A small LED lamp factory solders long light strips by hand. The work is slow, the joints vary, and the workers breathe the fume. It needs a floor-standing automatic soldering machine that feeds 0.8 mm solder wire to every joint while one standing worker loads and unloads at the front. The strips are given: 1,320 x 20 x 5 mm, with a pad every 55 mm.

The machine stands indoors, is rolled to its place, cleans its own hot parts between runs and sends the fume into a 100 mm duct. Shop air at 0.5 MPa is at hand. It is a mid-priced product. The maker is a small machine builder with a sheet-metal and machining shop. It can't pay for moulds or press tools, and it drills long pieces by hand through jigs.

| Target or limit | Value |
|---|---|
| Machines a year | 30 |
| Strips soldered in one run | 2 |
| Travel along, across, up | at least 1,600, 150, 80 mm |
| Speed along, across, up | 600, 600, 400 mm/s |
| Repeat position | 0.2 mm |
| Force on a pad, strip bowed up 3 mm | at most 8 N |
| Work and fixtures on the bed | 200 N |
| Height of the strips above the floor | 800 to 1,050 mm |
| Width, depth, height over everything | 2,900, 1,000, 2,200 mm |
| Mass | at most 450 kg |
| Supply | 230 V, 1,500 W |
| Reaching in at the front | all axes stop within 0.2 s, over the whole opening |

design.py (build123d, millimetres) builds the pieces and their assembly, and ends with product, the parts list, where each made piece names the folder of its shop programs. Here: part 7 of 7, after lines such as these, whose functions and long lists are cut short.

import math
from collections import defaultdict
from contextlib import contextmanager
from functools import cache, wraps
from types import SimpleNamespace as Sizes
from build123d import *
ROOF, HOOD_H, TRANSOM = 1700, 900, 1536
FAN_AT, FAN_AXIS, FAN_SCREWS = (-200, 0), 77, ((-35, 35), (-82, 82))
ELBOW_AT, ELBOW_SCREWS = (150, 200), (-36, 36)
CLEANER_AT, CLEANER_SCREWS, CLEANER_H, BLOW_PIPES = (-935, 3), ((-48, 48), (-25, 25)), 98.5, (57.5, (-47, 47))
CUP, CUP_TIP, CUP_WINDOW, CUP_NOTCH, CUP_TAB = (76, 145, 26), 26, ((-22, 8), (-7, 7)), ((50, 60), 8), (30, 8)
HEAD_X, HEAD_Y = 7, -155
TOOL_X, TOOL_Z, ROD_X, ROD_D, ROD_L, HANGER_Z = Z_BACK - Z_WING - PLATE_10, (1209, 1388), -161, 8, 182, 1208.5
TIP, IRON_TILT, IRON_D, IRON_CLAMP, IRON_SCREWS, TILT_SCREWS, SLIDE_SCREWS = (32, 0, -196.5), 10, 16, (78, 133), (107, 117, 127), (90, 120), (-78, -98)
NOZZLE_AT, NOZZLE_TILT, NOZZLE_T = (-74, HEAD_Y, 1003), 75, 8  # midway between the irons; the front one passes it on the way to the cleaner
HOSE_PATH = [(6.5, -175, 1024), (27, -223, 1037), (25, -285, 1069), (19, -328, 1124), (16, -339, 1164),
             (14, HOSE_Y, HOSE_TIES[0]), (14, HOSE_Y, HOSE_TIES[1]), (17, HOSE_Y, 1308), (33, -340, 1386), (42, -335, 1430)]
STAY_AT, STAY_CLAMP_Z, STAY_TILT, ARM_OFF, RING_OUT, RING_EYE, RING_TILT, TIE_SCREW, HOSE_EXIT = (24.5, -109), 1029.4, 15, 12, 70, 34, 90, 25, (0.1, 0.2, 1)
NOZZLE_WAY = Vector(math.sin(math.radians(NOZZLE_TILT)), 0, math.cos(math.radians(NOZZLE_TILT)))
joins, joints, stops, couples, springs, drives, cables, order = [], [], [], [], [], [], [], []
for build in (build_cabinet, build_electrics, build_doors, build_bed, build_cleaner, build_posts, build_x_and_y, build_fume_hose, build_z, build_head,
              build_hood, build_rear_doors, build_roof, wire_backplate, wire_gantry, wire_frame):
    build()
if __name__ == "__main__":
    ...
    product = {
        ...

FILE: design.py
        # Rails
        #   230 V, 10 A: inlet > isolator > C10 breaker with 30 mA trip > filter > terminal strip > control supply, 26 W fume fan;
        #     > contactors 1 and 2 in series > drive supply, two 150 W iron controllers
        #   Earth: inlet > terminal strip, and from a terminal each > cabinet stud, backplate stud, roof stud, hood post, mains units; one lead to a lug;
        #     straps from the cabinet to both doors and the back panel; toothed hammer nuts bond eaves, rafters, transom and fascia to the roof
        #   48 V, 10 A: drive supply > X and Y drivers (8 A peak), Z driver (5.6 A peak), both feed drivers (2 A peak), on 1.5 mm2
        #   24 V, 5 A: control supply > terminal strip > motion controller, output board, safety relay, cabinet fan
        # Loads and inputs
        #   X motor 5 A and its encoder: closed-loop driver 1, two leads through the deck.  Y motor 4 A and its encoder: closed-loop driver 2, X chain
        #   Z motor 3 A: axis driver, both chains.  Feed motors 1.5 A: feed drivers 1 and 2, both chains
        #   Z brake 0.3 A: output board J3, both chains.  Air valve: J4.  Signal lamp: J5, hood loom
        #   Irons with their sensors: one controller each, five-core leads through both chains
        #   X limits and home, Y limit and home (X chain), Z home (both chains), start, feed and clean buttons (hood loom), pendant (rear socket): motion controller
        #   Stop button, reset button (second from the left), rear door switches (hood loom), light curtain, the contactors' mirror contacts: safety relay
        # Safe outputs
        #   Q1: contactor 1.  Q2: contactor 2.  Q3 and Q4: the two torque-off channels of the X, Y and Z drivers.  Q5: the brake's feed at J1.3
        #   Curtain or rear door: the status lead has the motion controller brake all axes and feeders at once (X in 0.07 s); 0.1 s later Q3 to Q5 drop.
        #     Drivers and encoders stay alive and the irons hot, so that work goes on after the reset button without homing
        #   Stop button: the same, and Q1 and Q2 drop too, which cuts all drives and both irons
        "cables": cables,
        "order": order,
        "carries": [{"on": ["Carrier-1", "Carrier-2"], "newtons": 200}],
        "spec": {
            "grams": 355000,
            "size": [2550, None, 1940], "volts": 230, "watts": 1500,
            # The fume's way: from the nozzle to the hose's free length, and from there out through the fan
            "flows": [{"of": "air", "bar": 0.002, "in": list(Vector(NOZZLE_AT) + NOZZLE_WAY * NOZZLE_T), "out": list(Vector(HOSE_PATH[-1]) - Vector(HOSE_EXIT) * 10), "bore": 40},
                      {"of": "air", "bar": 0.002, "in": [*ELBOW_AT, ROOF - 20], "out": [FAN_AT[0] - 130, FAN_AT[1], ROOF + FAN_AXIS], "bore": 40}],
        },
        "show": [
            {"move": {"x": CLEANER_AT[0] + CUP_TIP - ROD_X - TIP[0], "y": CLEANER_AT[1] - HEAD_Y}, "seconds": 1.5},
            {"move": {"z": -90}, "seconds": 0.5},
            {"move": {"z": -20}, "seconds": 0.5},
            {"move": {"x": -485, "y": 0}, "seconds": 0.8},
            {"move": {"z": -84.5}, "seconds": 0.6},
            {"move": {"front feed": -120, "rear feed": -120}, "seconds": 0.4},
            {"move": {"z": -50}, "seconds": 0.3},
            {"move": {"x": 450}, "seconds": 1.6},
            {"move": {"z": -84.5}, "seconds": 0.3},
            {"move": {"front feed": -240, "rear feed": -240}, "seconds": 0.4},
            {"move": {"x": 0, "z": 0}, "seconds": 0.9},
        ],
    }
